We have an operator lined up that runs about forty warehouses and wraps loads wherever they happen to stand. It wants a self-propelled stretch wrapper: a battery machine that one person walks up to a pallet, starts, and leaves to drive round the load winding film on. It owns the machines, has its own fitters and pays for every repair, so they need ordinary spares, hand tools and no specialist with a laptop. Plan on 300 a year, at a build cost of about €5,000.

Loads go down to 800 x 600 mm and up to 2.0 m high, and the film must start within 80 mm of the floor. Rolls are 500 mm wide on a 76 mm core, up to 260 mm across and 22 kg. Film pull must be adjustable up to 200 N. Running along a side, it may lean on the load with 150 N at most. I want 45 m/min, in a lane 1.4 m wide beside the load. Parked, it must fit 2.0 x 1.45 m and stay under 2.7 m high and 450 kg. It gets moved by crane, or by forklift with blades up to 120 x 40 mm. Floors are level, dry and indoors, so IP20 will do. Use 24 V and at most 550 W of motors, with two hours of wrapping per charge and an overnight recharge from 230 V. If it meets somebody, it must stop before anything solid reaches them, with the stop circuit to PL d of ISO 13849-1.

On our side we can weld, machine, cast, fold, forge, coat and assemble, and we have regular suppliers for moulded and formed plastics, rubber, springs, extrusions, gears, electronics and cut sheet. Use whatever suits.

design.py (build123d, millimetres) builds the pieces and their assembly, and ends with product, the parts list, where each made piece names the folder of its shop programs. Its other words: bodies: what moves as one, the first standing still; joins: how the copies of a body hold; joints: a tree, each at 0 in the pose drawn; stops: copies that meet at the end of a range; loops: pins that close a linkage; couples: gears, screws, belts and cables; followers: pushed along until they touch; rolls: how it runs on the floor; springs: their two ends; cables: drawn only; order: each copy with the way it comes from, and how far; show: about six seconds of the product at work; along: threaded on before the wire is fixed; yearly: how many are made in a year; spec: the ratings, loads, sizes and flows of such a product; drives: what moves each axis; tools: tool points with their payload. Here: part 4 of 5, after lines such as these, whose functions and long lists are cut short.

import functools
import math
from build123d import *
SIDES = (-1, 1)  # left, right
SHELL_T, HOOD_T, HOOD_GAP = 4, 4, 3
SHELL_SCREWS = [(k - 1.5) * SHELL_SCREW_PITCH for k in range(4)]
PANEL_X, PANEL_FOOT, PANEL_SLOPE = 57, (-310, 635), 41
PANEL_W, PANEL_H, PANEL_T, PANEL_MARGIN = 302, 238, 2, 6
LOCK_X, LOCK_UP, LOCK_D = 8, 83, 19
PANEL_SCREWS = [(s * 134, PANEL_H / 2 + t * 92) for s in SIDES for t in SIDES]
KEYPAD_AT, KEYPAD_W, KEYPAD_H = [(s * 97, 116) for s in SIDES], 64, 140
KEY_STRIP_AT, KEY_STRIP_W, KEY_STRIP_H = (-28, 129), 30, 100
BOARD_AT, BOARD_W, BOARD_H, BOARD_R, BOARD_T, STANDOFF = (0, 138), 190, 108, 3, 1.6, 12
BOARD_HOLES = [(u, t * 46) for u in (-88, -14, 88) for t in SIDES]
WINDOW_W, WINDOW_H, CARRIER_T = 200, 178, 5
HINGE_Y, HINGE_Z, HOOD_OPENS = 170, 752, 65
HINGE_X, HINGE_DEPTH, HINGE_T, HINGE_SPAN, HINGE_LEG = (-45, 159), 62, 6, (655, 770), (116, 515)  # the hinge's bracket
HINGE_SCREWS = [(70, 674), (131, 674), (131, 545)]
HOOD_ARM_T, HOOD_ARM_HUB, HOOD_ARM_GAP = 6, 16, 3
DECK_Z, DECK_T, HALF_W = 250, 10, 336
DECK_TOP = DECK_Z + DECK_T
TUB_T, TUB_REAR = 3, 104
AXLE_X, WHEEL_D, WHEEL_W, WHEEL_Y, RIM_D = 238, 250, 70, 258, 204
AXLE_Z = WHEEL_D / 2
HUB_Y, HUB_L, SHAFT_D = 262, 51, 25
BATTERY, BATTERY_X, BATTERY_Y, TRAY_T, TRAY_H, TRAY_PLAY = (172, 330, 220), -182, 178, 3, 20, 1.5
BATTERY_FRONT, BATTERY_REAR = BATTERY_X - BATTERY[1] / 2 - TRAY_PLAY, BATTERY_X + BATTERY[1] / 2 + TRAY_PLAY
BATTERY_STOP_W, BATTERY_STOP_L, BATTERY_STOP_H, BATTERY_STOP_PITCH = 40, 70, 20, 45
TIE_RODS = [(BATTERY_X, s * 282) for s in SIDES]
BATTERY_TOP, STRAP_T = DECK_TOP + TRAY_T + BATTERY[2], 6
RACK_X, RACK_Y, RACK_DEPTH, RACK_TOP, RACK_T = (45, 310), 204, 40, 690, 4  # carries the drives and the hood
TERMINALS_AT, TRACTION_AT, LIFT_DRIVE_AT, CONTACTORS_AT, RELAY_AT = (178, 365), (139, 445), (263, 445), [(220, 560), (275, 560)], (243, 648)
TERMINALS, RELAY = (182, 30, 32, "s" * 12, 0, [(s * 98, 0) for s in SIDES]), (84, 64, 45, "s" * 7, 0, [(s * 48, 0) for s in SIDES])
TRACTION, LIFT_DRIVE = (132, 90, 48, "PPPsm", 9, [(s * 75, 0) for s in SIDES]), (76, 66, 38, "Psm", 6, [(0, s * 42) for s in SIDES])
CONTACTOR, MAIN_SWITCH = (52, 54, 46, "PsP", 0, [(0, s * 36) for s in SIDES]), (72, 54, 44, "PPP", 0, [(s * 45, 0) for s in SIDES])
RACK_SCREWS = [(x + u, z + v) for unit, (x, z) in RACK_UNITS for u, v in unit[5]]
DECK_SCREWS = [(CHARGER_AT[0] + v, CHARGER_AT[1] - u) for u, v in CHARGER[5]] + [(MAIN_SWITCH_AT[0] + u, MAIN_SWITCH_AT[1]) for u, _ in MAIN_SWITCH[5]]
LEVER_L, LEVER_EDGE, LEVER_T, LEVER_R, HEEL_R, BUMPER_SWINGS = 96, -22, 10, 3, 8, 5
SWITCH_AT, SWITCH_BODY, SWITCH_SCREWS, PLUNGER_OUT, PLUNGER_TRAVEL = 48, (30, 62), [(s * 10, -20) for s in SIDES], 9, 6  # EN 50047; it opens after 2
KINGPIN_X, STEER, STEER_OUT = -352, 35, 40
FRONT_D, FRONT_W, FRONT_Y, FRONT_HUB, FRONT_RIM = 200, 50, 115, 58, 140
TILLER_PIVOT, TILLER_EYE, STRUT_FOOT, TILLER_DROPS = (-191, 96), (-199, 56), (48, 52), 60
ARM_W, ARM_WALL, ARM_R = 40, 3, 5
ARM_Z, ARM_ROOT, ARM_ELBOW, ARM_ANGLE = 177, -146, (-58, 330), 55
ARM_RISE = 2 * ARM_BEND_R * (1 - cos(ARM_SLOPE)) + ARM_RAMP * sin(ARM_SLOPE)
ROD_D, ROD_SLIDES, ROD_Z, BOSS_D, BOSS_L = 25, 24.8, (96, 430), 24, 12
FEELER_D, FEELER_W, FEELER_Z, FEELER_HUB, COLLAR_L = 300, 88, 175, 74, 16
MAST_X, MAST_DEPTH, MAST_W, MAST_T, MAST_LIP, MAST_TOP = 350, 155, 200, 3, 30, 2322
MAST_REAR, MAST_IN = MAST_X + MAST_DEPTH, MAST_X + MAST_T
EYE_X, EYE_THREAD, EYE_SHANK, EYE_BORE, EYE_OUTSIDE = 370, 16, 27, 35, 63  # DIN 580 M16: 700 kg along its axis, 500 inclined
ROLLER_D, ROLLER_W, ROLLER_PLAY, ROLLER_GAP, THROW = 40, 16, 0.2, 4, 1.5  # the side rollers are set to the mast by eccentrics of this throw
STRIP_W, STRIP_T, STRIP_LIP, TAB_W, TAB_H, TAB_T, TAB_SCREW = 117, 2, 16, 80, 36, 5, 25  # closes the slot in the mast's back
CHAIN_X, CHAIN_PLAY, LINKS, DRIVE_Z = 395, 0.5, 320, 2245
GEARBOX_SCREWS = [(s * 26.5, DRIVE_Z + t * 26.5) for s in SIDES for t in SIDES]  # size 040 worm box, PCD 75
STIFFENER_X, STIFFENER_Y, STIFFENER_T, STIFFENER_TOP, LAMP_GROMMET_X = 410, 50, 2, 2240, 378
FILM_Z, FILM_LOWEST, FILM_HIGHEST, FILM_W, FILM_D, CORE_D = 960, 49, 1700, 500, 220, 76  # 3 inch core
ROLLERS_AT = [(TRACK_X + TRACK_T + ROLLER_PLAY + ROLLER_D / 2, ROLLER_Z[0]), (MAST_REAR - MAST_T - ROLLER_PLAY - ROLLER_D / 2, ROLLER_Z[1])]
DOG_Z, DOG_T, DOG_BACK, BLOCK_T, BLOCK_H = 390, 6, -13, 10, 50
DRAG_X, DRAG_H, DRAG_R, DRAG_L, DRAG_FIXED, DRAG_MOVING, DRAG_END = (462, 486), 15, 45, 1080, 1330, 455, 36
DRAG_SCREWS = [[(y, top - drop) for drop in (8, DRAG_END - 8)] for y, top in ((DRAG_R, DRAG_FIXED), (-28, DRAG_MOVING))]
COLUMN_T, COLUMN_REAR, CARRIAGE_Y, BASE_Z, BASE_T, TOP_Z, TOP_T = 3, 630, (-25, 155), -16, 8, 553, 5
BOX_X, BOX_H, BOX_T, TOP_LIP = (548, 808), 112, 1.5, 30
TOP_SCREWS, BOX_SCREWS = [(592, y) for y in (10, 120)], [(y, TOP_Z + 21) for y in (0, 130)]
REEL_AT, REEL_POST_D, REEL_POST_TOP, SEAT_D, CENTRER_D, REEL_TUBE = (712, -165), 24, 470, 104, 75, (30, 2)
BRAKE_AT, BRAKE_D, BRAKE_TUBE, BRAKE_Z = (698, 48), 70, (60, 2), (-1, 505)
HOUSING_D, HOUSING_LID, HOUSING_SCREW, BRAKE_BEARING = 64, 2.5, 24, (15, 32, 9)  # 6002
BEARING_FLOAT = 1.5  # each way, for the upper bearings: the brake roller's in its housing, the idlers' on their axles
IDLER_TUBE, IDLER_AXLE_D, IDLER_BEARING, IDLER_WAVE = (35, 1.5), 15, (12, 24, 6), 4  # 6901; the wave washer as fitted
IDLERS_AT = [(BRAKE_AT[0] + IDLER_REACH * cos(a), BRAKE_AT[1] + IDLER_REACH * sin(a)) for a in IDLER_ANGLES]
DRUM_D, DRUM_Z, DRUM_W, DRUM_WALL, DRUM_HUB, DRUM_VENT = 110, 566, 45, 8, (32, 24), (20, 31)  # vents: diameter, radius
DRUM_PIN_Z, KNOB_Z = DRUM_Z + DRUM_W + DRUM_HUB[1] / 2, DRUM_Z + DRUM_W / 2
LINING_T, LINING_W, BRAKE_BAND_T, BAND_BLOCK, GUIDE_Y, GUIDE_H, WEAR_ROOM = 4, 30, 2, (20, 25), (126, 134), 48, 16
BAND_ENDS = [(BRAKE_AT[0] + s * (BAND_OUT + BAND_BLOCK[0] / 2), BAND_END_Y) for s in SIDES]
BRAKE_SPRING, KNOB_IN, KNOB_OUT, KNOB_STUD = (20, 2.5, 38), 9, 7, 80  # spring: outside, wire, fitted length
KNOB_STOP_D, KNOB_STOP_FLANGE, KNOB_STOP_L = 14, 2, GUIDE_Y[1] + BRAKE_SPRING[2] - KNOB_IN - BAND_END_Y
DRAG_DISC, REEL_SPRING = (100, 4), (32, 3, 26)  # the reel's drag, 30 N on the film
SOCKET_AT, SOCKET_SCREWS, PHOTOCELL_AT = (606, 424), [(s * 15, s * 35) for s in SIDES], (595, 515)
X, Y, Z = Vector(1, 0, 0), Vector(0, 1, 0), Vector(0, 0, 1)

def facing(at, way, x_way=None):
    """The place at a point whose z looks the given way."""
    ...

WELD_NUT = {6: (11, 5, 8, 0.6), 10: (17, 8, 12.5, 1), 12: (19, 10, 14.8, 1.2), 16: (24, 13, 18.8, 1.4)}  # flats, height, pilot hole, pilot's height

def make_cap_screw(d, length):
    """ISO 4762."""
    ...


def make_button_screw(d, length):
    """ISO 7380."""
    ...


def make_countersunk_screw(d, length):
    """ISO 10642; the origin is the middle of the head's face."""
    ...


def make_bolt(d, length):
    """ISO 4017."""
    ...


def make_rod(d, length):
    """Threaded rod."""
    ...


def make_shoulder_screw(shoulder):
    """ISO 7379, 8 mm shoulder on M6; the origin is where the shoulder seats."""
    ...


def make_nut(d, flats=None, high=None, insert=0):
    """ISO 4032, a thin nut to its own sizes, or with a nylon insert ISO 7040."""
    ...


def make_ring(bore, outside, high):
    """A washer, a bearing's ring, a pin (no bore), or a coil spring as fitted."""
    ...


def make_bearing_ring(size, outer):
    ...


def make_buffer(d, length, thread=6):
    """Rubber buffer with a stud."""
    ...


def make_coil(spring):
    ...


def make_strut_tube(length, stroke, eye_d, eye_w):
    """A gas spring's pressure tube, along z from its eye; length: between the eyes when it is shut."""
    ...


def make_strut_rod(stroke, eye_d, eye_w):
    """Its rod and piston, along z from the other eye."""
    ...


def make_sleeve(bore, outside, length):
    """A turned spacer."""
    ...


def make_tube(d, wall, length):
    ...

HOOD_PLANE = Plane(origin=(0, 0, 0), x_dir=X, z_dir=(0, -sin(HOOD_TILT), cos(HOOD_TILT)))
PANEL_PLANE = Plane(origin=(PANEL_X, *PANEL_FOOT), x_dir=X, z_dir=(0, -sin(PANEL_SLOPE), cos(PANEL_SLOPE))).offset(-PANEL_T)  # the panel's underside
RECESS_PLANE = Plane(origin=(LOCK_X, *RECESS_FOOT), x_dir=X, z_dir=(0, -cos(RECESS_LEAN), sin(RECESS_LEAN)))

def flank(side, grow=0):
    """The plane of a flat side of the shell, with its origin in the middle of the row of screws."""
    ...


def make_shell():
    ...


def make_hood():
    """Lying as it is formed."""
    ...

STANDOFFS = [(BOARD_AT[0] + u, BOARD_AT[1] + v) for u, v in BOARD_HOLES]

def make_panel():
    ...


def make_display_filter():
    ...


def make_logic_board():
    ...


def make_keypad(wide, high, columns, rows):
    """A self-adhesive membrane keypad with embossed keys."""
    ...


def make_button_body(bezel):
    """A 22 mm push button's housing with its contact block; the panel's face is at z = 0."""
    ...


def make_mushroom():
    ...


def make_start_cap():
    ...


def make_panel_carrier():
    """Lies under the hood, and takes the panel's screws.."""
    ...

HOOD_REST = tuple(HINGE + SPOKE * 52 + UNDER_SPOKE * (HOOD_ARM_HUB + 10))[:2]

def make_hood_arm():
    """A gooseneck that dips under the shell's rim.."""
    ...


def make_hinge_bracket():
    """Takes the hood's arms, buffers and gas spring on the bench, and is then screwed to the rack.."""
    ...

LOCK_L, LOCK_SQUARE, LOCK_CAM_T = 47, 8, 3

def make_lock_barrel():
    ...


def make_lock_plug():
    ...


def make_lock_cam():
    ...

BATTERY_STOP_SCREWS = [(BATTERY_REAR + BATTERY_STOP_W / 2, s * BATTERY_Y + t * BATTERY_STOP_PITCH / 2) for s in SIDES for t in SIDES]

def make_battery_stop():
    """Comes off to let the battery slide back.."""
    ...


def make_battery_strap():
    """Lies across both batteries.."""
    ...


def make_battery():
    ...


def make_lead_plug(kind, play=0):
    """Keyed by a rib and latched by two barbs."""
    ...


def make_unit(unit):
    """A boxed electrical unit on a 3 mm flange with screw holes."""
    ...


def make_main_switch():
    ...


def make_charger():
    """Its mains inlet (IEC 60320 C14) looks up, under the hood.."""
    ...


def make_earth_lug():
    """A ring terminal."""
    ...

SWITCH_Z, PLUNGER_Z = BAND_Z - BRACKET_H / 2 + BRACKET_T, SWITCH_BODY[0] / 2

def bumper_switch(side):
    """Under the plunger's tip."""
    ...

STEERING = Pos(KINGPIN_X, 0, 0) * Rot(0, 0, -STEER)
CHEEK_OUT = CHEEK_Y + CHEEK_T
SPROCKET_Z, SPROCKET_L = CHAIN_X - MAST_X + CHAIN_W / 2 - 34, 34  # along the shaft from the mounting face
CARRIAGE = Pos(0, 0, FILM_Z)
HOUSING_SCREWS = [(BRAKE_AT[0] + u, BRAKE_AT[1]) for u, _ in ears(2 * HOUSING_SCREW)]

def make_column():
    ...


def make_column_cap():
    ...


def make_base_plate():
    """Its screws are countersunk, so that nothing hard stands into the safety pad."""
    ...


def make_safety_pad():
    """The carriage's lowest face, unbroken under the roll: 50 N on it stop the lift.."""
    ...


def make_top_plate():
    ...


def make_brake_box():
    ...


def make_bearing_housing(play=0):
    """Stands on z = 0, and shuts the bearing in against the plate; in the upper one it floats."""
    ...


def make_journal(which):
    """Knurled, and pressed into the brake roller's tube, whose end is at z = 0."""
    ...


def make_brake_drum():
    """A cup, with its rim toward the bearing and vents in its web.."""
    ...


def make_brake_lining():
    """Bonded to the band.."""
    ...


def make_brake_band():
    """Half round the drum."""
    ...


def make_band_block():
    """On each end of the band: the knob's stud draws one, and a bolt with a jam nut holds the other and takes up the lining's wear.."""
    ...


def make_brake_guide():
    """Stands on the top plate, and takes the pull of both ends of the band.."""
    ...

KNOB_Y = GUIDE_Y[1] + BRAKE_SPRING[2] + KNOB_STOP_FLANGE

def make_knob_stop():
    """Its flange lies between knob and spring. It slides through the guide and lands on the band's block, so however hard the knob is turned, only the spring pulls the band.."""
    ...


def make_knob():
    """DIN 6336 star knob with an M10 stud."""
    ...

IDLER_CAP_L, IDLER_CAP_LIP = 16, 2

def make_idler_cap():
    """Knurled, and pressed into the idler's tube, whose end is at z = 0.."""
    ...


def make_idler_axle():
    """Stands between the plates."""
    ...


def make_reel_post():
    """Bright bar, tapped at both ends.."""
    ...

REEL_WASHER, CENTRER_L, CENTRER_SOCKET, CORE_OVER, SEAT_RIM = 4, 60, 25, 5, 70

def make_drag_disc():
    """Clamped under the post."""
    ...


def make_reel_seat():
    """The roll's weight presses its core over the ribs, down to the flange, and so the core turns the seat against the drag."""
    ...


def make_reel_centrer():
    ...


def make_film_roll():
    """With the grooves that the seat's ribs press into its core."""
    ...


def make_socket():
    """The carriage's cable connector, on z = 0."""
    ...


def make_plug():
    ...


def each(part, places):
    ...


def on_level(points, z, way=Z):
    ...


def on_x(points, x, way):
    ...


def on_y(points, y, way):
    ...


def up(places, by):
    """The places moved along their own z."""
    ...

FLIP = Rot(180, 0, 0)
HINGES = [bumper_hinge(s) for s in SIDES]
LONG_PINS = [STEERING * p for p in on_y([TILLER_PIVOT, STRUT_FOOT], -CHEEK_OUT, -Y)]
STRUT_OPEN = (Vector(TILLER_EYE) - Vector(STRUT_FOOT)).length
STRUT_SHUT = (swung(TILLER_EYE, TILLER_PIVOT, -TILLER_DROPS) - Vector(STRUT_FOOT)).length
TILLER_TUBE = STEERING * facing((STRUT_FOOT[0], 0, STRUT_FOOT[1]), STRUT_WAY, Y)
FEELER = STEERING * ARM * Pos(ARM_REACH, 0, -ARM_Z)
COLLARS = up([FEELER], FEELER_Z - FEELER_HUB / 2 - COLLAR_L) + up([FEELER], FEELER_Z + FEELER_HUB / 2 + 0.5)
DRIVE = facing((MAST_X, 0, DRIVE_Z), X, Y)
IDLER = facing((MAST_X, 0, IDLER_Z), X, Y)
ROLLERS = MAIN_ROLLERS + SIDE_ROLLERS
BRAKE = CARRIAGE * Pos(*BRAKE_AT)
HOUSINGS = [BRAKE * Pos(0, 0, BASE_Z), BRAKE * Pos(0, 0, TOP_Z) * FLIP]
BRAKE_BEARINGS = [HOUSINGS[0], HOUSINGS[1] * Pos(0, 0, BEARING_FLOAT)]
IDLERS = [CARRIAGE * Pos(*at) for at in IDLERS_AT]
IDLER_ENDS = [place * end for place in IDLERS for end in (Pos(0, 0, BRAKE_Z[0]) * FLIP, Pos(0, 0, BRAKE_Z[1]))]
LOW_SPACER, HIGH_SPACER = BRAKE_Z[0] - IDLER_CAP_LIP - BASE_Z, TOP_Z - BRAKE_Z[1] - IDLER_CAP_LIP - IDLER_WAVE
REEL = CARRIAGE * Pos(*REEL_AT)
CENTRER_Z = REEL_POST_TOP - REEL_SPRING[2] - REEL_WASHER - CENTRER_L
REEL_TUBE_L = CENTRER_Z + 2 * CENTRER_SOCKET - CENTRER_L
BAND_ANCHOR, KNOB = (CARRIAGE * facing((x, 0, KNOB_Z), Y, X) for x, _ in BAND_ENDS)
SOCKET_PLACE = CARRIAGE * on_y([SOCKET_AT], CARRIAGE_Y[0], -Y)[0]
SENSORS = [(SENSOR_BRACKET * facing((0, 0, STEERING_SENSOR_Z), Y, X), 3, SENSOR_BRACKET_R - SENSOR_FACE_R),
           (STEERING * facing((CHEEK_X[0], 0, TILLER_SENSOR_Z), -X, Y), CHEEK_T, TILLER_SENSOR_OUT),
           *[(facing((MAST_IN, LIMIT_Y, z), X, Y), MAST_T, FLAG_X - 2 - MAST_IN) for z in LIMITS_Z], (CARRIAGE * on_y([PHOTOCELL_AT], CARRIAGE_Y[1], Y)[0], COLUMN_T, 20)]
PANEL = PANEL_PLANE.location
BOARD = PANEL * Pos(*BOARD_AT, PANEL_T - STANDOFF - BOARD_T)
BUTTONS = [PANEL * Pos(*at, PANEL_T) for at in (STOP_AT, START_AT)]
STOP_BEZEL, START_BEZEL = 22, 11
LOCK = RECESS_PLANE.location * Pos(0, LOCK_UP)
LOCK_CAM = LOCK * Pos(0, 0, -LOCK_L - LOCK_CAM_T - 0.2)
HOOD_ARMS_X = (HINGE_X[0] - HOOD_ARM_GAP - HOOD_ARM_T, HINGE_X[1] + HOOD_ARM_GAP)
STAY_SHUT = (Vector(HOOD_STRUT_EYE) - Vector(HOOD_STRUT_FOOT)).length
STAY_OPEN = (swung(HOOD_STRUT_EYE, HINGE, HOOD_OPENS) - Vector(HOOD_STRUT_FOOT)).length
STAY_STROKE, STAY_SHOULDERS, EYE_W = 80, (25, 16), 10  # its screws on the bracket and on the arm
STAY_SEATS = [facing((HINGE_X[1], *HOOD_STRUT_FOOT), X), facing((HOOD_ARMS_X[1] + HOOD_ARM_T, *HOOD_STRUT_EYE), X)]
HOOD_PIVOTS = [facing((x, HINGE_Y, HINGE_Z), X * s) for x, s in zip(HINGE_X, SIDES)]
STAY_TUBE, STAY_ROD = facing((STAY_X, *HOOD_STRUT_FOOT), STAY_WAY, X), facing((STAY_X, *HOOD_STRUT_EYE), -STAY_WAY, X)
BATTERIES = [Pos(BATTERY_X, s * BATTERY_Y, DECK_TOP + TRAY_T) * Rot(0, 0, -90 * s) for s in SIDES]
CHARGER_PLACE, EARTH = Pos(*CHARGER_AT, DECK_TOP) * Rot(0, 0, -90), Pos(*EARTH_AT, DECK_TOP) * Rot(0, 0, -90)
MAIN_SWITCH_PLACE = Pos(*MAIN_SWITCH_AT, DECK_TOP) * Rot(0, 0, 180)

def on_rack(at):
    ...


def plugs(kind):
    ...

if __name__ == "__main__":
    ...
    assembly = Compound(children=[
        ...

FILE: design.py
        CARRIAGE * make_column(),  # Carriage column-1
        CARRIAGE * Pos(0, 0, TOP_Z) * make_column_cap(),  # Column cap-1
        CARRIAGE * Pos(0, 0, BASE_Z) * make_base_plate(),  # Base plate-1
        CARRIAGE * Pos(0, 0, BASE_Z - BASE_T) * make_safety_pad(),  # Safety pad-1
        CARRIAGE * make_top_plate(),  # Top plate-1
        *each(make_cap_screw(8, 16), [CARRIAGE * p for p in on_level(TOP_SCREWS, TOP_Z + TOP_T)]),  # Top screw
        CARRIAGE * make_brake_box(),  # Brake box-1
        *each(make_button_screw(5, 8), [CARRIAGE * p for x, s in zip(BOX_X, SIDES) for p in on_x(BOX_SCREWS, x, X * s)]),  # Box screw
        HOUSINGS[0] * make_bearing_housing(),  # Bearing housing-1
        HOUSINGS[1] * make_bearing_housing(BEARING_FLOAT),  # Floating housing-1
        *each(make_countersunk_screw(5, 16), [CARRIAGE * p for p in on_level(HOUSING_SCREWS, BASE_Z - BASE_T, -Z)]),  # Lower housing screw
        *each(make_button_screw(5, 16), [CARRIAGE * p for p in on_level(HOUSING_SCREWS, TOP_Z + TOP_T)]),  # Housing screw
        *each(make_bearing_ring(BRAKE_BEARING, True), BRAKE_BEARINGS),  # Brake bearing outer
        *each(make_bearing_ring(BRAKE_BEARING, False), BRAKE_BEARINGS),  # Brake bearing inner
        BRAKE * Pos(0, 0, BRAKE_Z[0]) * make_tube(*BRAKE_TUBE, BRAKE_Z[1] - BRAKE_Z[0]),  # Brake roller-1
        BRAKE * Pos(0, 0, BRAKE_Z[0]) * make_tube(BRAKE_D, (BRAKE_D - BRAKE_TUBE[0]) / 2, BRAKE_Z[1] - BRAKE_Z[0]),  # Roller cover-1
        BRAKE * Pos(0, 0, BRAKE_Z[0]) * FLIP * make_journal("lower"),  # Lower journal-1
        BRAKE * Pos(0, 0, BRAKE_Z[1]) * make_journal("upper"),  # Upper journal-1
        BRAKE * Pos(0, 0, DRUM_Z) * make_brake_drum(),  # Brake drum-1
        BRAKE * facing((-15, 0, DRUM_PIN_Z), X) * make_ring(3, 5, 30),  # Drum pin-1
        CARRIAGE * make_brake_guide(),  # Brake guide-1
        BRAKE * Pos(0, 0, KNOB_Z) * make_brake_band(),  # Brake band-1
        BRAKE * Pos(0, 0, KNOB_Z) * make_brake_lining(),  # Brake lining-1
        *each(make_band_block(), [CARRIAGE * Pos(*at, KNOB_Z) for at in BAND_ENDS]),  # Band block
        BAND_ANCHOR * Pos(0, 0, GUIDE_Y[1]) * make_bolt(10, 45),  # Band bolt-1
        BAND_ANCHOR * Pos(0, 0, GUIDE_Y[0]) * FLIP * make_nut(10, high=5),  # Band nut-1
        KNOB * Pos(0, 0, GUIDE_Y[1]) * make_coil(BRAKE_SPRING),  # Brake spring-1
        KNOB * Pos(0, 0, KNOB_Y - KNOB_STOP_FLANGE) * make_knob_stop(),  # Knob stop-1
        KNOB * Pos(0, 0, KNOB_Y) * make_knob(),  # Brake knob-1
        *each(make_idler_axle(), IDLERS),  # Idler axle
        *each(make_countersunk_screw(6, 20), [CARRIAGE * p for p in on_level(IDLERS_AT, BASE_Z - BASE_T, -Z)]),  # Lower plate screw
        *each(make_button_screw(6, 16), [CARRIAGE * p for p in on_level(IDLERS_AT, TOP_Z + TOP_T)]),  # Plate screw
        *each(make_tube(*IDLER_TUBE, BRAKE_Z[1] - BRAKE_Z[0]), up(IDLERS, BRAKE_Z[0])),  # Film idler
        *each(make_idler_cap(), IDLER_ENDS),  # Idler cap
        *each(make_bearing_ring(IDLER_BEARING, True), up(IDLER_ENDS, IDLER_CAP_LIP - IDLER_BEARING[2])),  # Idler bearing outer
        *each(make_bearing_ring(IDLER_BEARING, False), up(IDLER_ENDS, IDLER_CAP_LIP - IDLER_BEARING[2])),  # Idler bearing inner
        *each(make_sleeve(IDLER_BEARING[0] + 0.2, IDLER_AXLE_D + 0.5, LOW_SPACER), up(IDLERS, BASE_Z)),  # Lower idler spacer
        *each(make_ring(IDLER_BEARING[0] + 0.2, IDLER_AXLE_D + 0.5, IDLER_WAVE), up(IDLERS, BRAKE_Z[1] + IDLER_CAP_LIP)),  # Idler wave washer
        *each(make_sleeve(IDLER_BEARING[0] + 0.2, IDLER_AXLE_D + 0.5, HIGH_SPACER), up(IDLERS, TOP_Z - HIGH_SPACER)),  # Upper idler spacer
        REEL * make_reel_post(),  # Reel post-1
        REEL * Pos(0, 0, BASE_Z - BASE_T) * FLIP * make_countersunk_screw(10, 30),  # Reel bolt-1
        REEL * make_drag_disc(),  # Drag disc-1
        REEL * Pos(0, 0, CENTRER_Z + CENTRER_L) * make_ring(25, 44, REEL_WASHER),  # Reel washer-1
        REEL * Pos(0, 0, REEL_POST_TOP - REEL_SPRING[2]) * make_coil(REEL_SPRING),  # Reel spring-1
        REEL * make_reel_seat(),  # Reel seat-1
        REEL * Pos(0, 0, CENTRER_L - CENTRER_SOCKET) * make_tube(*REEL_TUBE, REEL_TUBE_L),  # Reel tube-1
        REEL * Pos(0, 0, CENTRER_Z) * make_reel_centrer(),  # Reel centrer-1
        REEL * make_film_roll(),  # Film roll-1
        SOCKET_PLACE * make_socket(),  # Carriage socket-1
        *each(make_button_screw(3, 8), [SOCKET_PLACE * Pos(*at, 4) for at in SOCKET_SCREWS]),  # Socket screw
        SOCKET_PLACE * make_plug(),  # Carriage plug-1
        # electrics
        *each(make_battery(), BATTERIES),  # Battery
        *each(make_rod(8, 250), on_level(TIE_RODS, DECK_Z + 250)),  # Tie rod
        Pos(0, 0, BATTERY_TOP) * make_battery_strap(),  # Battery strap-1
        *each(make_nut(8, insert=2.4), on_level(TIE_RODS, BATTERY_TOP + STRAP_T)),  # Strap nut
        *each(make_battery_stop(), [Pos(BATTERY_REAR, s * BATTERY_Y, DECK_TOP) for s in SIDES]),  # Battery stop

        *each(make_cap_screw(6, 30), on_level(BATTERY_STOP_SCREWS, DECK_TOP + BATTERY_STOP_H)),  # Battery stop screw
        on_rack(TERMINALS_AT) * make_unit(TERMINALS),  # Terminal block-1
        on_rack(RELAY_AT) * make_unit(RELAY),  # Safety relay-1
        on_rack(TRACTION_AT) * make_unit(TRACTION),  # Traction controller-1
        on_rack(LIFT_DRIVE_AT) * make_unit(LIFT_DRIVE),  # Lift controller-1
        *each(make_unit(CONTACTOR), [on_rack(at) for at in CONTACTORS_AT]),  # Contactor
        MAIN_SWITCH_PLACE * make_main_switch(),  # Main switch-1
        *each(make_lead_plug("s"), plugs("s")),  # Signal plug
        *each(make_lead_plug("m"), plugs("m")),  # Motor plug
        CHARGER_PLACE * make_charger(),  # Charger-1
        EARTH * make_earth_lug(),  # Earth lug-1
        EARTH * Pos(0, 0, 1) * make_cap_screw(5, 10),  # Earth screw-1
        *each(make_cap_screw(5, 10), on_y(RACK_SCREWS, RACK_Y - 3, -Y) + on_level(DECK_SCREWS, DECK_TOP + 3)),  # Unit screw
        # shell, hood and control panel
        make_shell(),  # Shell-1
        *each(make_button_screw(5, 10), [flank(s).location * Pos(x, 0) for s in SIDES for x in SHELL_SCREWS]),  # Shell screw
        HOOD_PLANE.location * make_hood(),  # Hood-1
        PANEL * Pos(0, 0, -HOOD_T - CARRIER_T) * make_panel_carrier(),  # Panel carrier-1
        *each(make_hood_arm(), [Pos(x, 0) for x in HOOD_ARMS_X]),  # Hood arm
        make_hinge_bracket(),  # Hinge bracket-1
        *each(make_cap_screw(6, 12), on_y(HINGE_SCREWS, RACK_Y - HINGE_T, -Y)),  # Hinge screw
        *each(make_shoulder_screw(10), HOOD_PIVOTS),  # Hood pivot
        *each(make_buffer(20, 10), [facing((x, *HOOD_REST), X * s) for x, s in zip(HINGE_X, SIDES)]),  # Hood buffer
        STAY_TUBE * make_strut_tube(STAY_OPEN - STAY_STROKE, STAY_STROKE, 8, EYE_W),  # Hood gas spring-1
        STAY_ROD * make_strut_rod(STAY_STROKE, 8, EYE_W),  # Hood gas spring rod-1
        STAY_SEATS[0] * make_sleeve(8.2, 14, STAY_SHOULDERS[0] - EYE_W - 0.5),  # Stay foot spacer-1
        STAY_SEATS[0] * make_shoulder_screw(STAY_SHOULDERS[0]),  # Stay foot screw-1
        STAY_SEATS[1] * make_sleeve(8.2, 14, STAY_SHOULDERS[1] - EYE_W - 0.5),  # Stay eye spacer-1
        STAY_SEATS[1] * make_shoulder_screw(STAY_SHOULDERS[1]),  # Stay eye screw-1
        *each(make_nut(6, high=3), [p * Pos(0, 0, -HINGE_T) * FLIP for p in (*HOOD_PIVOTS, STAY_SEATS[0])] + [STAY_SEATS[1] * Pos(0, 0, -HOOD_ARM_T) * FLIP]),  # Pivot nut
        LOCK * make_lock_barrel(),  # Lock barrel-1
        LOCK * make_lock_plug(),  # Lock plug-1
        LOCK * Pos(0, 0, -HOOD_T) * FLIP * make_nut(LOCK_D, 22, 4),  # Lock nut-1
        LOCK_CAM * make_lock_cam(),  # Lock cam-1
        LOCK_CAM * FLIP * make_ring(5.5, 18, 2),  # End washer M5-1
        LOCK_CAM * FLIP * Pos(0, 0, 2) * make_button_screw(5, 10),  # Cam screw-1
        PANEL * make_panel(),  # Panel-1
        *each(make_button_screw(5, 12), [PANEL * Pos(*at, PANEL_T) for at in PANEL_SCREWS]),  # Panel screw
        PANEL * make_display_filter(),  # Display filter-1
        *each(make_ring(3, 4.2, STANDOFF), [PANEL * Pos(*at, PANEL_T) * FLIP for at in STANDOFFS]),  # Standoff
        BOARD * make_logic_board(),  # Logic board-1
        *each(make_cap_screw(3, 6), [BOARD * Pos(*at) * FLIP for at in BOARD_HOLES]),  # Board screw
        *each(make_keypad(KEYPAD_W, KEYPAD_H, 2, 5), [PANEL * Pos(*at, PANEL_T) for at in KEYPAD_AT]),  # Keypad
        PANEL * Pos(*KEY_STRIP_AT, PANEL_T) * make_keypad(KEY_STRIP_W, KEY_STRIP_H, 1, 3),  # Key strip-1
        BUTTONS[0] * make_button_body(STOP_BEZEL),  # Stop button body-1
        BUTTONS[0] * Pos(0, 0, STOP_BEZEL) * make_mushroom(),  # Stop mushroom-1
        BUTTONS[1] * make_button_body(START_BEZEL),  # Start button body-1
        BUTTONS[1] * Pos(0, 0, START_BEZEL) * make_start_cap(),  # Start cap-1
    ])


# ---- The product --------------------------------------------------------------------------------
S235, S355, DC01, FREE_CUTTING, ACETAL = "mild steel S235", "structural steel S355", "steel DC01", "free-cutting steel 11SMnPb30", "acetal (POM)"
GREY, MID_GREY, BLACK, ZINC = "#d9dadc paint", "#bfc1c4 paint", "#161616 paint", "zinc steel"


def made(material, finish, *names):
    return {name: {"folder": name.lower().replace(" ", "_"), "material": material, "finish": finish} for name in names}


def bought(what, finish=None, grams=None, material=None, *threads, **more):
    given = {"bought": what, "finish": finish, "grams": grams, "material": material, "threads": list(threads), **more}
    return {key: value for key, value in given.items() if value}


def tapped(d, pitch, start, end, male=False):
    start, end = ([0, 0, p] if isinstance(p, (int, float)) else list(p) for p in (start, end))
    return {"male": male, "d": d, "pitch": pitch, "from": start, "to": end}


def stud(d, pitch, start, end):
    return tapped(d, pitch, start, end, male=True)


def copies(name, *numbers):
    """copies("Pin", 3) is Pin-1 to Pin-3; copies("Pin", 2, 3) is Pin-2 to Pin-3."""
    return [f"{name}-{k}" for k in range(numbers[0] if len(numbers) > 1 else 1, numbers[-1] + 1)]


def one(*names):
    return [f"{name}-1" for name in names]


def way(place, local=Z):
    """A direction of a place, in the product's frame."""
    return list(Plane(place).from_local_coords(local) - place.position)


def hinge(name, on, place, **more):
    return {"name": name, "type": "hinge", "on": on, "moves": name, "at": list(place.position), "axis": way(place), **more}


def put(names, direction=Z, travel=40, **more):
    return {"put": [names] if isinstance(names, str) else names, "from": list(direction), "travel": travel, **more}


def put_by(names, *moves):
    return {"put": [names] if isinstance(names, str) else names, "path": [list(move) for move in moves]}


def group(name, *steps):
    return {"group": name, "steps": list(steps)}


def joined(how, first, *others):
    return [[first, other, how] for other in others]


TRANSAXLE = "transaxle with differential gearbox 32:1, DC motor 24 V 350 W 2200 rpm and spring-applied brake 24 V 4 N m with hand release"
GEARMOTOR = "worm gearbox 100:1 size 040 with DC motor 24 V 180 W 2400 rpm, holding brake 24 V and pulse encoder"
DRIVE_WHEEL, FRONT_WHEEL = "drive wheel 250 x 70, solid rubber on a steel disc, keyed 25 bore", "wheel 200 x 50, rubber on aluminium, two 6204 bearings"
FEELER_WHEEL, IDLER_SPROCKET = "wheel 300 x 88, foam-filled diamond tread, plain bore 25", "idler sprocket 08B-1 17 teeth with ball bearing, bore 16"
TILLER_STRUT, HOOD_STRUT = "gas spring 8/18, stroke 90, 250 long, 200 N, end-damped, with eyes", "gas spring 8/18, stroke 80, 240 long, 200 N, with eyes"
BUMPER_SWITCH = "safety limit switch EN 50047 with plunger, two NC contacts with direct opening, IP67, 24 V 3 A"
STOP_BUTTON, START_BUTTON = "emergency stop switch 22 mm, two NC contacts, 24 V 6 A", "push button switch 22 mm, NO, 24 V 6 A"
BEACON, CAM_LOCK, CONNECTOR = "flashing LED lamp 24 V 2 W, 22 mm mount", "cam lock M19 x 47", "heavy-duty connector, 8 poles, 24 V 10 A"

PIECES = {
    **made(S235, GREY, "Deck", "Fork channel", "Left side guard", "Right side guard", "Saddle", "Shell rail", "Rib", "Battery tray", "Rack", "Spring anchor", "Sensor bracket", "Cover tab",
           "Buffer lug", "Counterweight", "Head bracket", "Cap lug",
           "Steering cheek", "Steering crown", "Nose plate", "Buffer seat", "Tiller stop", "Head front", "Tiller head", "Head back", "Grip", "Arm brace", "Feeler arm", "Clamp boss",
           "Mast", "Mast stiffener", "Mast foot", "Track", "Mast cap", "Idler plate", "Jack lug", "Lid lug", "Slot cover"),
    **made(S235, BLACK, "Tub", "Trolley web", "Trolley side", "Chain block", "Limit flag", "Carriage hanger", "Carriage column", "Column cap", "Base plate", "Top plate", "Brake guide"),
    **made(S355, GREY, "Steering post", "Kingpin", "Front axle", "Tiller", "Tiller lug"),
    **made(S355, BLACK, "Roller pin", "Chain dog"),
    **made(DC01, MID_GREY, "Drive cover", "Cover lid", "Cover chin", "Cover cleat"),
    **made(DC01, BLACK, "Brake box"),
    **made(S235, ZINC, "Left bumper bracket", "Right bumper bracket", "Bumper post", "Bumper lever", "Bumper clamp", "Bumper stop", "Bracket stay", "Steering crank", "Battery strap",
           "Battery stop", "Panel carrier", "Hood arm", "Hinge bracket", "Lock cam", "Brake roller", "Band block", "Drag disc"),
    **made(S355, ZINC, "Brake band"),
    **made(S355, ZINC, "Crank pin", "Lower journal", "Upper journal"),
    **made(FREE_CUTTING, ZINC, "Kingpin sleeve", "Kingpin spacer", "Idler standoff", "Roller spacer", "Knob stop", "Lower idler spacer", "Upper idler spacer"),
    **made("steel C45", ZINC, "Kingpin housing", "Long pin", "Short pin", "Idler axle", "Reel post"),
    **made("steel C45", "blackened steel", "Feeler rod"),
    **made("cast iron", "cast iron", "Brake drum"),
    **made("aluminium 6061-T6", "black anodised aluminium", "Bearing housing", "Floating housing", "Idler cap"),
    **made("aluminium 6063-T6", "aluminium", "Film idler", "Reel tube"),
    **made("aluminium 5052-H32", "#f0f0f0 paint", "Panel"),
    **made(ACETAL, "black plastic", "Long spacer", "Short spacer", "Stay foot spacer", "Stay eye spacer", "Trolley roller", "Reel seat", "Reel centrer"),
    **made("rubber NBR", "#c8bc30 rubber", "Roller cover"),
    **made("rubber NBR", "black rubber", "Stop sleeve"),
    **made("spring steel", "blackened steel", "Steering spring", "Brake spring", "Bumper spring", "Reel spring"),
    **made("PC", "#2a2a2a plastic", "Bumper band"),
    **made("ABS", "#e8bc08 plastic", "Shell"),
    **made("ABS", "#c4c6c8 paint", "Hood"),
    **made("acrylic", "#5a1414 plastic", "Display filter"),
    **made("FR4", "green", "Logic board"),
    "Transaxle": bought(TRANSAXLE, "aluminium", 16000, "aluminium"),
    "Half shaft": bought(TRANSAXLE, "steel", 1200, "steel", tapped(10, 1.5, HUB_Y + HUB_L - 1, HUB_Y + HUB_L - 26)),
    "Drive wheel disc": bought(DRIVE_WHEEL, "#e2e3e5 paint", 3200, "steel"),
    "Drive tyre": bought(DRIVE_WHEEL, "black rubber", 1400, "rubber"),
    "Front wheel bearing": bought(FRONT_WHEEL, "black plastic", 250, "steel"),
    "Front wheel hub": bought(FRONT_WHEEL, "aluminium", 750, "aluminium"),
    "Front tyre": bought(FRONT_WHEEL, "black rubber", 900, "rubber"),
    "Feeler hub": bought(FEELER_WHEEL, "#b8babc plastic", 350, "PP"),
    "Feeler tyre": bought(FEELER_WHEEL, "black rubber", 1500, "rubber"),
    "Lift gearmotor": bought(GEARMOTOR, "aluminium", 6500, "aluminium", *[tapped(6, 1, (0, y, z - DRIVE_Z), (-14, y, z - DRIVE_Z)) for y, z in GEARBOX_SCREWS]),
    "Lift shaft": bought(GEARMOTOR, "steel", 380, "steel", tapped(6, 1, SPROCKET_Z + SPROCKET_L - 1, SPROCKET_Z + SPROCKET_L - 19)),
    "Drive sprocket": bought("sprocket 08B-1 17 teeth, keyed 18 bore", "blackened steel", material="steel"),
    "Idler sprocket": bought(IDLER_SPROCKET, "blackened steel", material="steel"),
    "Idler sprocket bearing": bought(IDLER_SPROCKET, "steel", material="steel"),
    "Chain": bought(f"roller chain ISO 606 08B-1, {LINKS} links", "blackened steel", 2800, "steel"),
    "Drag chain": bought(f"drag chain 15 x 24, R{DRAG_R}, {DRAG_L} long, with its moving end bracket", "black plastic", 20, "PA6"),
    "Drag chain anchor": bought("fixed end bracket for drag chain 15 x 24", "black plastic", 25, "PA6",
                                *[tapped(5, 0.8, (MAST_REAR - STRIP_T, *at), (MAST_REAR - STRIP_T - 10, *at)) for at in DRAG_SCREWS[0]]),
    "Eccentric": bought("eccentric bush for guide rollers, 12 x 6, throw 1.5", "blackened steel", None, "steel"),
    "Brake lining": bought("woven brake lining 30 x 4, for 250 C", "#6b4a2b plastic", 30, "friction lining"),
    "Kingpin bearing outer": bought("ball bearing 6206-2RS", "steel", 130, "steel"),
    "Kingpin bearing inner": bought("ball bearing 6206-2RS", "steel", 70, "steel"),
    **{f"{where} bearing {ring}": bought(f"BEARING {size}") for where, size in (("Roller", 6001), ("Brake", 6002), ("Idler", 6901)) for ring in ("inner", "outer")},
    "Tiller gas spring": bought(TILLER_STRUT, "black paint", 130, "steel"),
    "Tiller gas spring rod": bought(TILLER_STRUT, "blackened steel", 45, "steel"),
    "Hood gas spring": bought(HOOD_STRUT, "black paint", 140, "steel"),
    "Hood gas spring rod": bought(HOOD_STRUT, "chrome", 55, "steel"),
    "Battery": bought("sealed gel lead battery 12 V 100 Ah", "#3a3d42 plastic", 33000, "PP"),
    "Charger": bought("battery charger 230 V to 24 V 12 A, class I, with fused IEC C14 inlet, output fuse and drive inhibit contact", "aluminium", 2300, "aluminium"),
    "Earth lug": bought("ring terminal M5 for 2.5 mm2", "tin", None, "copper"),
    "Traction controller": bought("DC motor controller 24 V 70 A with precharge, 21 V cut-off, 0 to 5 V set-point, one-way creep input and brake output", "black anodised aluminium", 700, "aluminium"),
    "Lift controller": bought("DC motor controller 24 V 25 A with precharge, 21 V cut-off, 0 to 5 V set-point, one-way creep input and brake output", "black anodised aluminium", 280, "aluminium"),
    "Contactor": bought("contactor 24 V 80 A with mirror contact, coil 4 W with varistor", "black plastic", 350, "PA6"),
    "Safety relay": bought("two-channel safety relay 24 V 3 A, PL d, with monitored reset, contactor feedback and a two-channel, timed back-off input", "#e8c020 plastic", 260, "PA6"),
    "Safety pad": bought("self-adhesive foam safety bumper switch 14 mm, 1.5 to switch and 8 of over-travel, four-wire, 24 V, made to shape", "black rubber", 400, "foam"),
    "Main switch": bought("battery isolator switch 24 V 100 A with 63 A fuse", "#b02018 plastic", 180, "PA6"),
    "Terminal block": bought("terminal block with 12 coded sockets, 24 V 6 A, with 3 A fuse", "#8a8d90 plastic", 120, "PA6"),
    "Signal plug": bought("coded latching plug connector, up to 20 poles, 24 V 3 A", "#3c9a50 plastic", 4, "PA6"),
    "Motor plug": bought("coded latching plug connector, 2 power and 5 signal poles, 24 V 50 A", "#d06a18 plastic", 12, "PA6"),
    "Steering sensor": bought("analogue inductive sensor M12 x 1, 24 V, 0 to 6 mm for 0 to 10 V", "nickel", 30, "brass", stud(12, 1, -0.5, -46)),
    "Proximity switch": bought("inductive proximity switch M12 x 1, range 10 mm, 24 V, PNP", "nickel", 30, "brass", stud(12, 1, -0.5, -46)),
    "Photocell": bought("diffuse photoelectric sensor M18 x 1, range adjustable to 2 m, 24 V, PNP", "nickel", 60, "brass", stud(18, 1, -0.5, -56)),
    "Photocell nut": bought("thin nut M18 x 1", "nickel", None, "brass", tapped(18, 1, 0, 4)),
    "Bumper switch": bought(BUMPER_SWITCH, "#c02820 plastic", 70, "PA6"),
    "Switch plunger": bought(BUMPER_SWITCH, "steel", 8, "steel"),
    "Travel switch": bought("snap-in rocker switch 22 x 30, two poles, (on)-off-(on), 24 V 6 A", "black plastic", 20, "PA6"),
    "Stop button body": bought(STOP_BUTTON, "black plastic", 45, "PA6", stud(22, 1.5, 0, -16)),
    "Stop mushroom": bought(STOP_BUTTON, "#e02820 plastic", 12, "PA6"),
    "Start button body": bought(START_BUTTON, "black plastic", 30, "PA6", stud(22, 1.5, 0, -16)),
    "Start cap": bought(START_BUTTON, "white plastic", 2, "PA6"),
    "Keypad": bought("self-adhesive membrane keypad, 2 x 5 keys", "#b4b4ae plastic", 10, "PET"),
    "Key strip": bought("self-adhesive membrane keypad, 1 x 3 keys", "#24478c plastic", 5, "PET"),
    "Lamp base": bought(BEACON, "black plastic", 50, "PA6", stud(22, 1.5, 0, -16)),
    "Lamp lens": bought(BEACON, "#c00c10 plastic", 22, "PC"),
    "Carriage socket": bought(CONNECTOR, "#4a4a4c paint", 70, "aluminium"),
    "Carriage plug": bought(CONNECTOR, "#3a3a3c paint", 130, "aluminium"),
    "Lock barrel": bought(CAM_LOCK, "chrome", 50, "zinc", stud(LOCK_D, 1, 0, -LOCK_L)),
    "Lock plug": bought(CAM_LOCK, "blackened steel", 45, "zinc", tapped(5, 0.8, -LOCK_L - LOCK_CAM_T, -LOCK_L + 9)),
    "Lock nut": bought("thin nut M19 x 1", ZINC, None, "steel", tapped(LOCK_D, 1, 0, 4)),
    "Ring nut": bought("thin nut M22 x 1.5", "black plastic", None, "PA6", tapped(22, 1.5, 0, 6)),
    "Brake knob": bought("star knob DIN 6336 63 with M10 stud", "black plastic", 80, "PA6", stud(10, 1.5, 0, -KNOB_STUD)),
    "Film roll": bought("roll of stretch film 500 mm on a 76 mm core", "#e4e4e6 plastic", 15500, "HDPE", prop=True),
    "Lifting eye": bought("lifting eye bolt DIN 580 M16", ZINC, None, "steel", stud(EYE_THREAD, 2, 0, -EYE_SHANK)),
    "Lift buffer": bought("rubber buffer 25 x 20 with M6 stud", "black rubber", 18, "rubber", stud(6, 1, 0, -8)),
    "Tiller buffer": bought("polyurethane buffer 25 x 20, 90 Shore A, with M8 stud", "black rubber", 20, "rubber", stud(8, 1.25, 0, -8)),
    "Steering buffer": bought("cellular polyurethane buffer 40 x 40, 75 J, with M8 stud", "#d8c890 rubber", 40, "rubber", stud(8, 1.25, 0, -8)),
    "Hood buffer": bought("rubber buffer 20 x 10 with M6 stud", "black rubber", 9, "rubber", stud(6, 1, 0, -8)),
    **{f"{where} grommet": bought(f"rubber grommet for a 28 mm hole in {sheet} mm plate", "black rubber", None, "rubber")
       for where, sheet in (("Chassis", DECK_T), ("Tub", TUB_T), ("Mast", MAST_T), ("Stiffener", STIFFENER_T))},
    "Tube plug": bought("ribbed end plug for 40 x 40 tube", "black plastic", None, "LDPE"),
    "Collar": bought("shaft collar DIN 705 A25", "blackened steel", None, "steel", tapped(8, 1.25, (ROD_D / 2, 0, COLLAR_L / 2), (20, 0, COLLAR_L / 2))),
    **{f"Weld nut M{d}": bought(f"weld nut DIN 929 M{d}", "steel", None, "steel", tapped(d, pitch, -WELD_NUT[d][3], WELD_NUT[d][1])) for d, pitch in zip(WELD_NUT, (1, 1.5, 1.75, 2))},
    "Eye bolt": bought("eye bolt DIN 444 LB M10 x 110", ZINC, None, "steel", stud(10, 1.5, -12, -110)),
    "Lock washer": bought("wedge-lock washer pair DIN 25201 M10", ZINC, None, "steel"),
    "Idler wave washer": bought("multi-turn wave washer for a 12 mm shaft, 7 free, 25 N at 4", "steel", 1, "steel"),
    "Hanger shim": bought("shim washer DIN 988 8 x 14 x 0.5", "steel", None, "steel"),  # as many as the gap takes
    "Bumper pin": bought("spring pin ISO 8752 8 x 18", "blackened steel", None, "steel"),
    "Drum pin": bought("spring pin ISO 8752 5 x 30", "blackened steel", None, "steel"),
    **{f"End washer M{d}": bought(f"large washer DIN 440 M{d}", ZINC, None, "steel") for d in (5, 6, 8, 10)},
    **{name: bought(f"shoulder screw ISO 7379 8 x {length}", "blackened steel", None, "steel", stud(6, 1, 0, -11))
       for name, length in (("Hood pivot", 10), *zip(("Stay foot screw", "Stay eye screw"), STAY_SHOULDERS))},
    "Wheel key": bought("parallel key DIN 6885 A 8 x 7 x 40", "steel", None, "steel"),
    "Sprocket key": bought("parallel key DIN 6885 A 6 x 6 x 25", "steel", None, "steel"),
    # on steering, lift and carriage, each screw that has no lock nut or lock washer is set with threadlocker
    **{name: bought(size, "blackened steel") for name, size in (("Shell screw", "ISO7380 M5x10"), ("Panel screw", "ISO7380 M5x12"), ("Collar screw", "ISO4026 M8x8"),
                                                              ("Box screw", "ISO7380 M5x8"), ("Plate screw", "ISO7380 M6x16"), ("Housing screw", "ISO7380 M5x16"),
                                                              ("Lower plate screw", "ISO10642 M6x20"), ("Lower housing screw", "ISO10642 M5x16"))},
    **{name: bought(size) for name, size in (
        ("Transaxle screw", "ISO4762 M10x30"), ("End bolt M10", "ISO4017 M10x20"), ("End bolt M8", "ISO4017 M8x16"), ("Bracket screw", "ISO7380 M6x10"),
        ("Anchor washer", "ISO7089 M10"), ("Anchor nut", "ISO7040 M10"), ("Anchor jam nut", "ISO4035 M10"),
        ("Switch screw", "ISO4762 M4x35"), ("Preload screw", "ISO4026 M10x10"), ("Counterweight bolt", "ISO4017 M12x30"), ("Bumper screw", "ISO7380 M5x16"), ("Kingpin screw", "ISO4762 M8x20"),
        ("Kingpin washer", "ISO7089 M20"), ("Kingpin nut", "ISO7040 M20"), ("Sensor nut", "ISO4035 M12x1"), ("E-clip", "DIN6799 8"), ("Rod screw", "ISO4762 M10x25"),
        ("Mast bolt", "ISO4017 M12x30"), ("Cover screw", "ISO7380 M5x8"), ("Cleat screw", "ISO7380 M6x12"), ("Gearbox screw", "ISO4762 M6x12"), ("Sprocket screw", "ISO4762 M6x16"),
        ("Idler bolt", "ISO4017 M16x120"), ("Idler washer", "ISO7089 M16"), ("Idler nut", "ISO7040 M16"), ("Jack screw", "ISO4017 M8x45"), ("Jack nut", "ISO4035 M8"), ("Chain screw", "ISO4017 M8x70"),
        ("Hanger bolt", "ISO4017 M8x16"), ("Hanger washer", "ISO7089 M8"), ("Top screw", "ISO4762 M8x16"), ("Reel bolt", "ISO10642 M10x30"), ("Reel washer", "ISO7089 M24"),
        ("Cap screw", "ISO7380 M6x10"), ("Eccentric screw", "ISO4762 M6x30"), ("Drag chain screw", "ISO4762 M5x10"), ("Band bolt", "ISO4017 M10x45"), ("Band nut", "ISO4035 M10"),
        ("Battery stop screw", "ISO4762 M6x30"), ("Hinge screw", "ISO4762 M6x12"),
        ("Socket screw", "ISO7380 M3x8"), ("Tie rod", "ROD M8x250"), ("Strap nut", "ISO7040 M8"), ("Unit screw", "ISO4762 M5x10"), ("Cam screw", "ISO7380 M5x10"),
        ("Earth screw", "ISO4762 M5x10"), ("Pivot nut", "ISO4035 M6"), ("Standoff", "STANDOFF M3x12"), ("Board screw", "ISO4762 M3x6"))},
}
PIECES["Deck"]["threads"] = [tapped(8, 1.25, (*at, 0), (*at, DECK_T)) for at in TIE_RODS]

HANDS = ("left", "right")
BODIES = {
    "frame": one("Deck"),
    **{f"{hand} wheel": [f"{name}-{k}" for name in ("Half shaft", "Wheel key", "Drive wheel disc", "Drive tyre", "End washer M10", "Lock washer", "End bolt M10")] for k, hand in enumerate(HANDS, 1)},
    **{f"{hand} bumper hinge": [*[f"Bumper {name}-{k}" for name in ("post", "lever", "clamp")], *copies("Bumper pin", 2 * k - 1, 2 * k), *copies("Bumper screw", 4 * k - 3, 4 * k)]
       for k, hand in enumerate(HANDS, 1)},
    **{f"{hand} plunger": [f"Switch plunger-{k}"] for k, hand in enumerate(HANDS, 1)},
    "steering": [*one("Kingpin", "Kingpin sleeve", "Kingpin spacer", "Steering crank", "Crank pin", "Kingpin washer", "Kingpin nut", "Steering crown", "Nose plate", "Front axle",
                      "Stop sleeve", "Tiller stop", "Buffer seat", "Tiller buffer", "Arm brace", "Feeler arm", "Clamp boss", "Rod screw"), "Steering post-2", "Proximity switch-1", *copies("Sensor nut", 3, 4),
                 *[c for name in ("Kingpin bearing inner", "Steering cheek", "Front wheel bearing", "End washer M8", "End bolt M8", "Long pin", "E-clip", "Long spacer", "Tube plug")
                   for c in copies(name, 2)]],
    "feeler height": ["Feeler rod-1", *copies("Collar", 2), *copies("Collar screw", 2)],
    **{f"{hand} front wheel": [f"Front wheel hub-{k}", f"Front tyre-{k}"] for k, hand in enumerate(HANDS, 1)},
    "feeler wheel": one("Feeler hub", "Feeler tyre"),
    "tiller": [*one("Tiller", "Head front", "Tiller head", "Head back", "Travel switch", "Short pin"), "E-clip-3", *copies("Tiller lug", 2), *copies("Grip", 2), *copies("Short spacer", 2)],
    "tiller strut": one("Tiller gas spring"),
    "tiller strut rod": one("Tiller gas spring rod"),
    "lift": [*one("Trolley web", "Chain block", "Chain dog", "Limit flag", "Drag chain", "Carriage hanger", "Carriage column", "Column cap", "Base plate", "Safety pad", "Top plate", "Brake box",
                  "Bearing housing", "Floating housing", "Brake guide", "Brake band", "Brake lining", "Band bolt", "Band nut", "Brake spring", "Drag disc", "Reel post", "Reel bolt", "Reel spring",
                  "Carriage socket", "Carriage plug", "Photocell"), "End washer M10-3", "End bolt M10-3", *copies("E-clip", 4, 7), *copies("Roller bearing inner", 8),
             *[c for name in ("Roller pin", "Roller spacer", "Eccentric", "Eccentric screw", "Hanger shim", "Hanger washer", "Hanger bolt", "Box screw", "Idler bearing inner") for c in copies(name, 4)],
             *[c for name in ("Trolley side", "Chain screw", "Drag chain screw", "Top screw", "Brake bearing outer", "Band block", "Idler axle", "Lower idler spacer", "Upper idler spacer",
                              "Idler wave washer", "Plate screw", "Lower plate screw", "Housing screw", "Lower housing screw", "Socket screw", "Photocell nut") for c in copies(name, 2)]],
    "drive sprocket": one("Lift shaft", "Sprocket key", "Drive sprocket", "End washer M6", "Sprocket screw"),
    "idler sprocket": one("Idler sprocket"),
    **{f"trolley roller {k}": [f"Trolley roller-{k}", f"Roller bearing outer-{k}"] for k in range(1, 9)},
    "brake roller": [*one("Brake roller", "Roller cover", "Lower journal", "Upper journal", "Brake drum", "Drum pin"), *copies("Brake bearing inner", 2)],
    **{f"film idler {k}": [f"Film idler-{k}", *copies("Idler cap", 2 * k - 1, 2 * k), *copies("Idler bearing outer", 2 * k - 1, 2 * k)] for k in (1, 2)},
    "reel": one("Reel seat", "Reel tube", "Reel centrer", "Reel washer", "Film roll"),
    "brake knob": one("Brake knob", "Knob stop"),
    "hood": [*one("Hood", "Panel carrier", "Stay eye spacer", "Stay eye screw", "Lock barrel", "Lock nut", "Panel", "Display filter", "Logic board", "Key strip", "Stop button body", "Stop mushroom",
                  "Start button body", "Start cap"), *copies("Hood arm", 2), *copies("Keypad", 2), *copies("Ring nut", 2, 3), *copies("Panel screw", 4), *copies("Standoff", 6),
             *copies("Board screw", 6), "Pivot nut-4"],
    "hood strut": one("Hood gas spring"),
    "hood strut rod": one("Hood gas spring rod"),
    "lock": one("Lock plug", "Lock cam", "End washer M5", "Cam screw"),
}

SOCKETS = [*one("Terminal block") * len(TERMINALS[3]), *one("Safety relay") * len(RELAY[3]), *one("Traction controller", "Lift controller"), *copies("Contactor", 2), "Charger-1"]
JOINS = [  # welds are MAG fillets; the drive cover, the brake band and the tiller's head are TIG welded, the roller pins plug welded, the weld nuts projection welded
    *joined("weld", "Deck-1", *copies("Fork channel", 2), *copies("Saddle", 2), *copies("Weld nut M12", 6), *copies("Shell rail", 2), *one("Steering post", "Buffer lug"),
            *copies("Rib", 2), *copies("Battery tray", 2), *one("Tub", "Left side guard", "Spring anchor", "Rack", "Sensor bracket", "Cover tab")),
    *joined("weld", "Tub-1", *one("Left side guard", "Right side guard")),
    *joined("weld", "Fork channel-2", *one("Left side guard", "Right side guard")),
    *joined("weld", "Saddle-1", *copies("Weld nut M10", 2)), *joined("weld", "Saddle-2", *copies("Weld nut M10", 3, 4)),
    *[j for k in (1, 2) for j in joined("weld", f"Bumper post-{k}", f"Bumper lever-{k}") + joined("press", f"Bumper post-{k}", *copies("Bumper pin", 2 * k - 1, 2 * k))],
    *joined("weld", "Left bumper bracket-1", *one("Bumper stop", "Bracket stay")), *joined("weld", "Right bumper bracket-1", "Bumper stop-2"),
    *[j for cheek in copies("Steering cheek", 2) for j in joined("weld", cheek, *one("Steering crown", "Nose plate", "Tiller stop", "Front axle"))],
    *joined("weld", "Steering crown-1", "Kingpin-1", "Steering post-2"), *joined("glue", "Steering post-2", "Stop sleeve-1"), *joined("weld", "Steering crank-1", "Crank pin-1"),
    *joined("weld", "Nose plate-1", "Buffer seat-1"), *joined("weld", "Arm brace-1", "Steering cheek-2", "Feeler arm-1"), *joined("weld", "Feeler arm-1", "Clamp boss-1"), *joined("press", "Feeler arm-1", *copies("Tube plug", 2)),
    *joined("press", "Kingpin housing-1", *copies("Kingpin bearing outer", 2)),
    *joined("weld", "Tiller-1", *copies("Tiller lug", 2), *copies("Grip", 2), "Head front-1"),
    *joined("weld", "Tiller head-1", *copies("Grip", 2), "Head front-1", "Head back-1"), *joined("snap", "Head back-1", "Travel switch-1"),
    *joined("weld", "Mast-1", *copies("Track", 2), *copies("Weld nut M6", 2), *one("Mast stiffener", "Mast foot", "Head bracket", "Idler plate", "Lid lug")),
    *joined("weld", "Idler plate-1", *one("Mast foot", "Jack lug")), *joined("weld", "Head bracket-1", "Weld nut M16-1"), *joined("weld", "Mast cap-1", "Cover tab-2", *copies("Cap lug", 2)),
    *joined("weld", "Drive cover-1", *one("Cover lid", "Cover chin", "Cover cleat")),
    *joined("weld", "Trolley web-1", *copies("Trolley side", 2), *one("Chain block", "Limit flag")), *joined("weld", "Chain block-1", "Chain dog-1"),
    *joined("weld", "Trolley side-1", *copies("Roller pin", 2)), *joined("weld", "Trolley side-2", *copies("Roller pin", 3, 4)),
    *[[f"Trolley roller-{k}", f"Roller bearing outer-{k}", "snap"] for k in range(1, 9)],
    *joined("weld", "Carriage column-1", *one("Carriage hanger", "Column cap", "Base plate")), *joined("glue", "Base plate-1", "Safety pad-1"),
    *joined("weld", "Top plate-1", "Brake guide-1"), *joined("weld", "Brake band-1", *copies("Band block", 2)), *joined("glue", "Brake band-1", "Brake lining-1"),
    *joined("press", "Brake roller-1", *one("Lower journal", "Upper journal")), *joined("glue", "Brake roller-1", "Roller cover-1"), *joined("press", "Brake drum-1", "Drum pin-1"),
    *joined("press", "Lower journal-1", "Brake bearing inner-1"), *joined("press", "Upper journal-1", "Brake bearing inner-2"),
    *[j for k in range(1, 5) for j in joined("press", f"Idler cap-{k}", f"Film idler-{(k + 1) // 2}", f"Idler bearing outer-{k}")],
    *joined("press", "Reel tube-1", *one("Reel seat", "Reel centrer")), *joined("rests", "Film roll-1", "Reel seat-1"),
    *[[f"Battery-{k}", f"Battery tray-{k}", "rests"] for k in (1, 2)],  # with play for the case's tolerance; the strap presses them down
    *joined("weld", "Panel carrier-1", *copies("Hood arm", 2)),
    *[[unit, f"Signal plug-{k}", "snap"] for k, unit in enumerate(SOCKETS, 1)],
    *joined("snap", "Traction controller-1", "Motor plug-1"), *joined("snap", "Lift controller-1", "Motor plug-2"),
    *joined("press", "Panel-1", *copies("Standoff", 6)), *joined("glue", "Panel-1", *copies("Keypad", 2), *one("Key strip", "Display filter")),
]

KNOB_PITCH = 1.5
FEELER_RISES = ARM_Z + ARM_RISE - ARM_W / 2 - COLLARS[1].position.Z - COLLAR_L
JOINTS = [
    *[hinge(f"{hand} wheel", "frame", facing((AXLE_X, s * HUB_Y, AXLE_Z), -Y)) for hand, s in zip(HANDS, SIDES)],
    # pushed in, the hoop spreads, and a lever forces its switch open. It bends at both hinges at once; each is listed alone
    *[hinge(f"{hand} bumper hinge", "frame", place * FLIP, range=[0, BUMPER_SWINGS], flexes="Bumper band-1") for hand, place in zip(HANDS, HINGES)],
    *[{**hinge(f"{hand} plunger", "frame", bumper_switch(s) * facing((0, -PLUNGER_OUT, PLUNGER_Z), Y)), "type": "slide", "range": [-PLUNGER_TRAVEL, 0]} for hand, s in zip(HANDS, SIDES)],
    hinge("steering", "frame", Pos(KINGPIN_X, 0, DECK_TOP), range=[0, STEER + STEER_OUT]),
    *[hinge(f"{hand} front wheel", "steering", STEERING * facing((0, s * FRONT_Y, FRONT_D / 2), -Y)) for hand, s in zip(HANDS, SIDES)],
    # the rod goes down as far as the floor lets it
    {**hinge("feeler height", "steering", FEELER * Pos(0, 0, ARM_Z + ARM_RISE)), "type": "slide", "range": [-ROD_Z[0], FEELER_RISES], "holds_by": one("Rod screw", "Feeler rod")},
    hinge("feeler wheel", "feeler height", FEELER * Pos(0, 0, FEELER_Z)),
    # its gas spring stands it up from within 40 degrees; laid lower, it is past its balance, and its own weight keeps it on the lower stop with 6 N m
    hinge("tiller", "steering", LONG_PINS[0] * Pos(0, 0, -CHEEK_OUT), range=[0, TILLER_DROPS], holds_by="hand"),
    hinge("tiller strut", "steering", LONG_PINS[1] * Pos(0, 0, -CHEEK_OUT)),
    {**hinge("tiller strut rod", "tiller strut", TILLER_TUBE), "type": "slide", "range": [STRUT_SHUT - STRUT_OPEN, 0]},
    {**hinge("lift", "frame", CARRIAGE * Pos(ROLLERS_AT[1][0], 0, DOG_Z)), "type": "slide", "range": [FILM_LOWEST - FILM_Z, FILM_HIGHEST - FILM_Z]},
    hinge("drive sprocket", "frame", DRIVE * Pos(0, 0, CHAIN_X - MAST_X)),
    hinge("idler sprocket", "frame", IDLER * Pos(0, 0, CHAIN_X - MAST_X)),
    *[hinge(f"trolley roller {k}", "lift", place) for k, place in enumerate(up(ROLLERS, ROLLER_GAP + ROLLER_W / 2), 1)],

    hinge("brake roller", "lift", BRAKE),
    *[hinge(f"film idler {k}", "lift", place) for k, place in enumerate(IDLERS, 1)],
    hinge("reel", "lift", REEL),
    {**hinge("brake knob", "lift", KNOB * Pos(0, 0, KNOB_Y)), "type": "screw", "pitch": KNOB_PITCH, "range": [-360 * KNOB_IN / KNOB_PITCH, 360 * KNOB_OUT / KNOB_PITCH]},
    # unlocked, the hood stays down until it is lifted, and stays up from 45 degrees; the tiller lies on its lower stop meanwhile, to let the hood's front corner by
    hinge("hood", "frame", facing((PANEL_X, HINGE_Y, HINGE_Z), -X), range=[0, HOOD_OPENS], after={"lock": 90, "tiller": TILLER_DROPS}, holds_by=one("Hood gas spring", "Hood gas spring rod")),
    hinge("hood strut", "frame", facing(STAY_TUBE.position, X)),
    {**hinge("hood strut rod", "hood strut", STAY_TUBE), "type": "slide", "range": [0, STAY_OPEN - STAY_SHUT]},
    hinge("lock", "hood", LOCK, range=[0, 90], holds_by=one("Lock barrel", "Lock plug")),
]

LEFT, AHEAD, NORMAL, OUTWARD = Vector(way(STEERING, -Y)), Vector(way(STEERING, -X)), PANEL_PLANE.z_dir, RECESS_PLANE.z_dir


def put_sensor(k, name, nuts=None):
    """A sensor, with its first nut on it, goes through its hole from behind; the second nut locks it."""
    out, (outer, inner) = Vector(way(SENSORS[k - 1][0])), nuts or copies("Sensor nut", 2 * k - 1, 2 * k)
    travel = SENSORS[k - 1][2] + 6
    return [group(f"sensor {k}", put(name), put(inner, out, 60)), put(f"@sensor {k}", -out, travel), put(outer, out, travel - 4)]


def put_bumper_hinge(k, hand):
    inward = Vector(way(HINGES[k - 1], -Y))
    pins = copies("Bumper pin", 2 * k - 1, 2 * k)[::SIDES[k - 1]]
    return [group(f"{hand} bumper post", put(f"Bumper post-{k}"), put(f"Bumper lever-{k}", inward)),
            group(f"{hand} bumper hinge", put(f"{hand.title()} bumper bracket-1"), put([f"Bumper stop-{k}", *one("Bracket stay") * (hand == "left")]),
                  put_by(f"@{hand} bumper post", inward * 2, -X * 130), put(pins[0], -Z), put(pins[1], Z),
                  put(f"Bumper spring-{k}", inward, 50), put(f"Preload screw-{k}", inward),
                  put([f"Bumper switch-{k}", f"Switch plunger-{k}"], inward, 60), put(copies("Switch screw", 2 * k - 1, 2 * k))),
            put_by(f"@{hand} bumper hinge", Y * -SIDES[k - 1] * 8, -X * 130), put(copies("Bracket screw", 2 * k - 1, 2 * k), Y * SIDES[k - 1])]


ORDER = [
    # chassis weldment
    put("Deck-1"), put(copies("Weld nut M12", 6), -Z), put(copies("Fork channel", 2), -Z), put("Tub-1", -Z, 60), put("Left side guard-1", -Y), put("Right side guard-1", Y),
    *[step for k in (1, 2) for step in (group(f"saddle {k}", put(f"Saddle-{k}"), put(copies("Weld nut M10", 2 * k - 1, 2 * k))), put(f"@saddle {k}", -Z))],
    put(one("Steering post", "Buffer lug"), -Z), put([*copies("Shell rail", 2), *copies("Rib", 2), *one("Spring anchor", "Sensor bracket", "Cover tab")]),
    put("Rack-1", Z, 90), put(copies("Battery tray", 2)),
    put(copies("Chassis grommet", 2), -Z, 20), put(copies("Tub grommet", 2), -X), put("Lift buffer-1"), put("Steering buffer-1", LEFT, 20),
    put("Counterweight-1"), put(copies("Counterweight bolt", 2), -Z),
    put([*one("Terminal block", "Safety relay", "Traction controller", "Lift controller"), *copies("Contactor", 2)], -Y), put(copies("Unit screw", 12), -Y),
    # drive axle
    put(["Transaxle-1", *copies("Half shaft", 2)], -Z, 120), put(copies("Transaxle screw", 4), -Z), put("Wheel key-1", Z, 10), put("Wheel key-2", -Z, 10),
    *[put([f"{name}-{k}" for name in names], Y * s, 90) for k, s in enumerate(SIDES, 1) for names in (("Drive wheel disc", "Drive tyre"), ("End washer M10",), ("Lock washer",), ("End bolt M10",))],
    # steering and feeler
    group("kingpin housing", put("Kingpin housing-1"), put(one("Kingpin bearing outer", "Kingpin bearing inner"), -Z), put("Kingpin sleeve-1", Z, 80),
          put(["Kingpin bearing outer-2", "Kingpin bearing inner-2"])),
    put("@kingpin housing", Z, 120), put(copies("Kingpin screw", 4)),
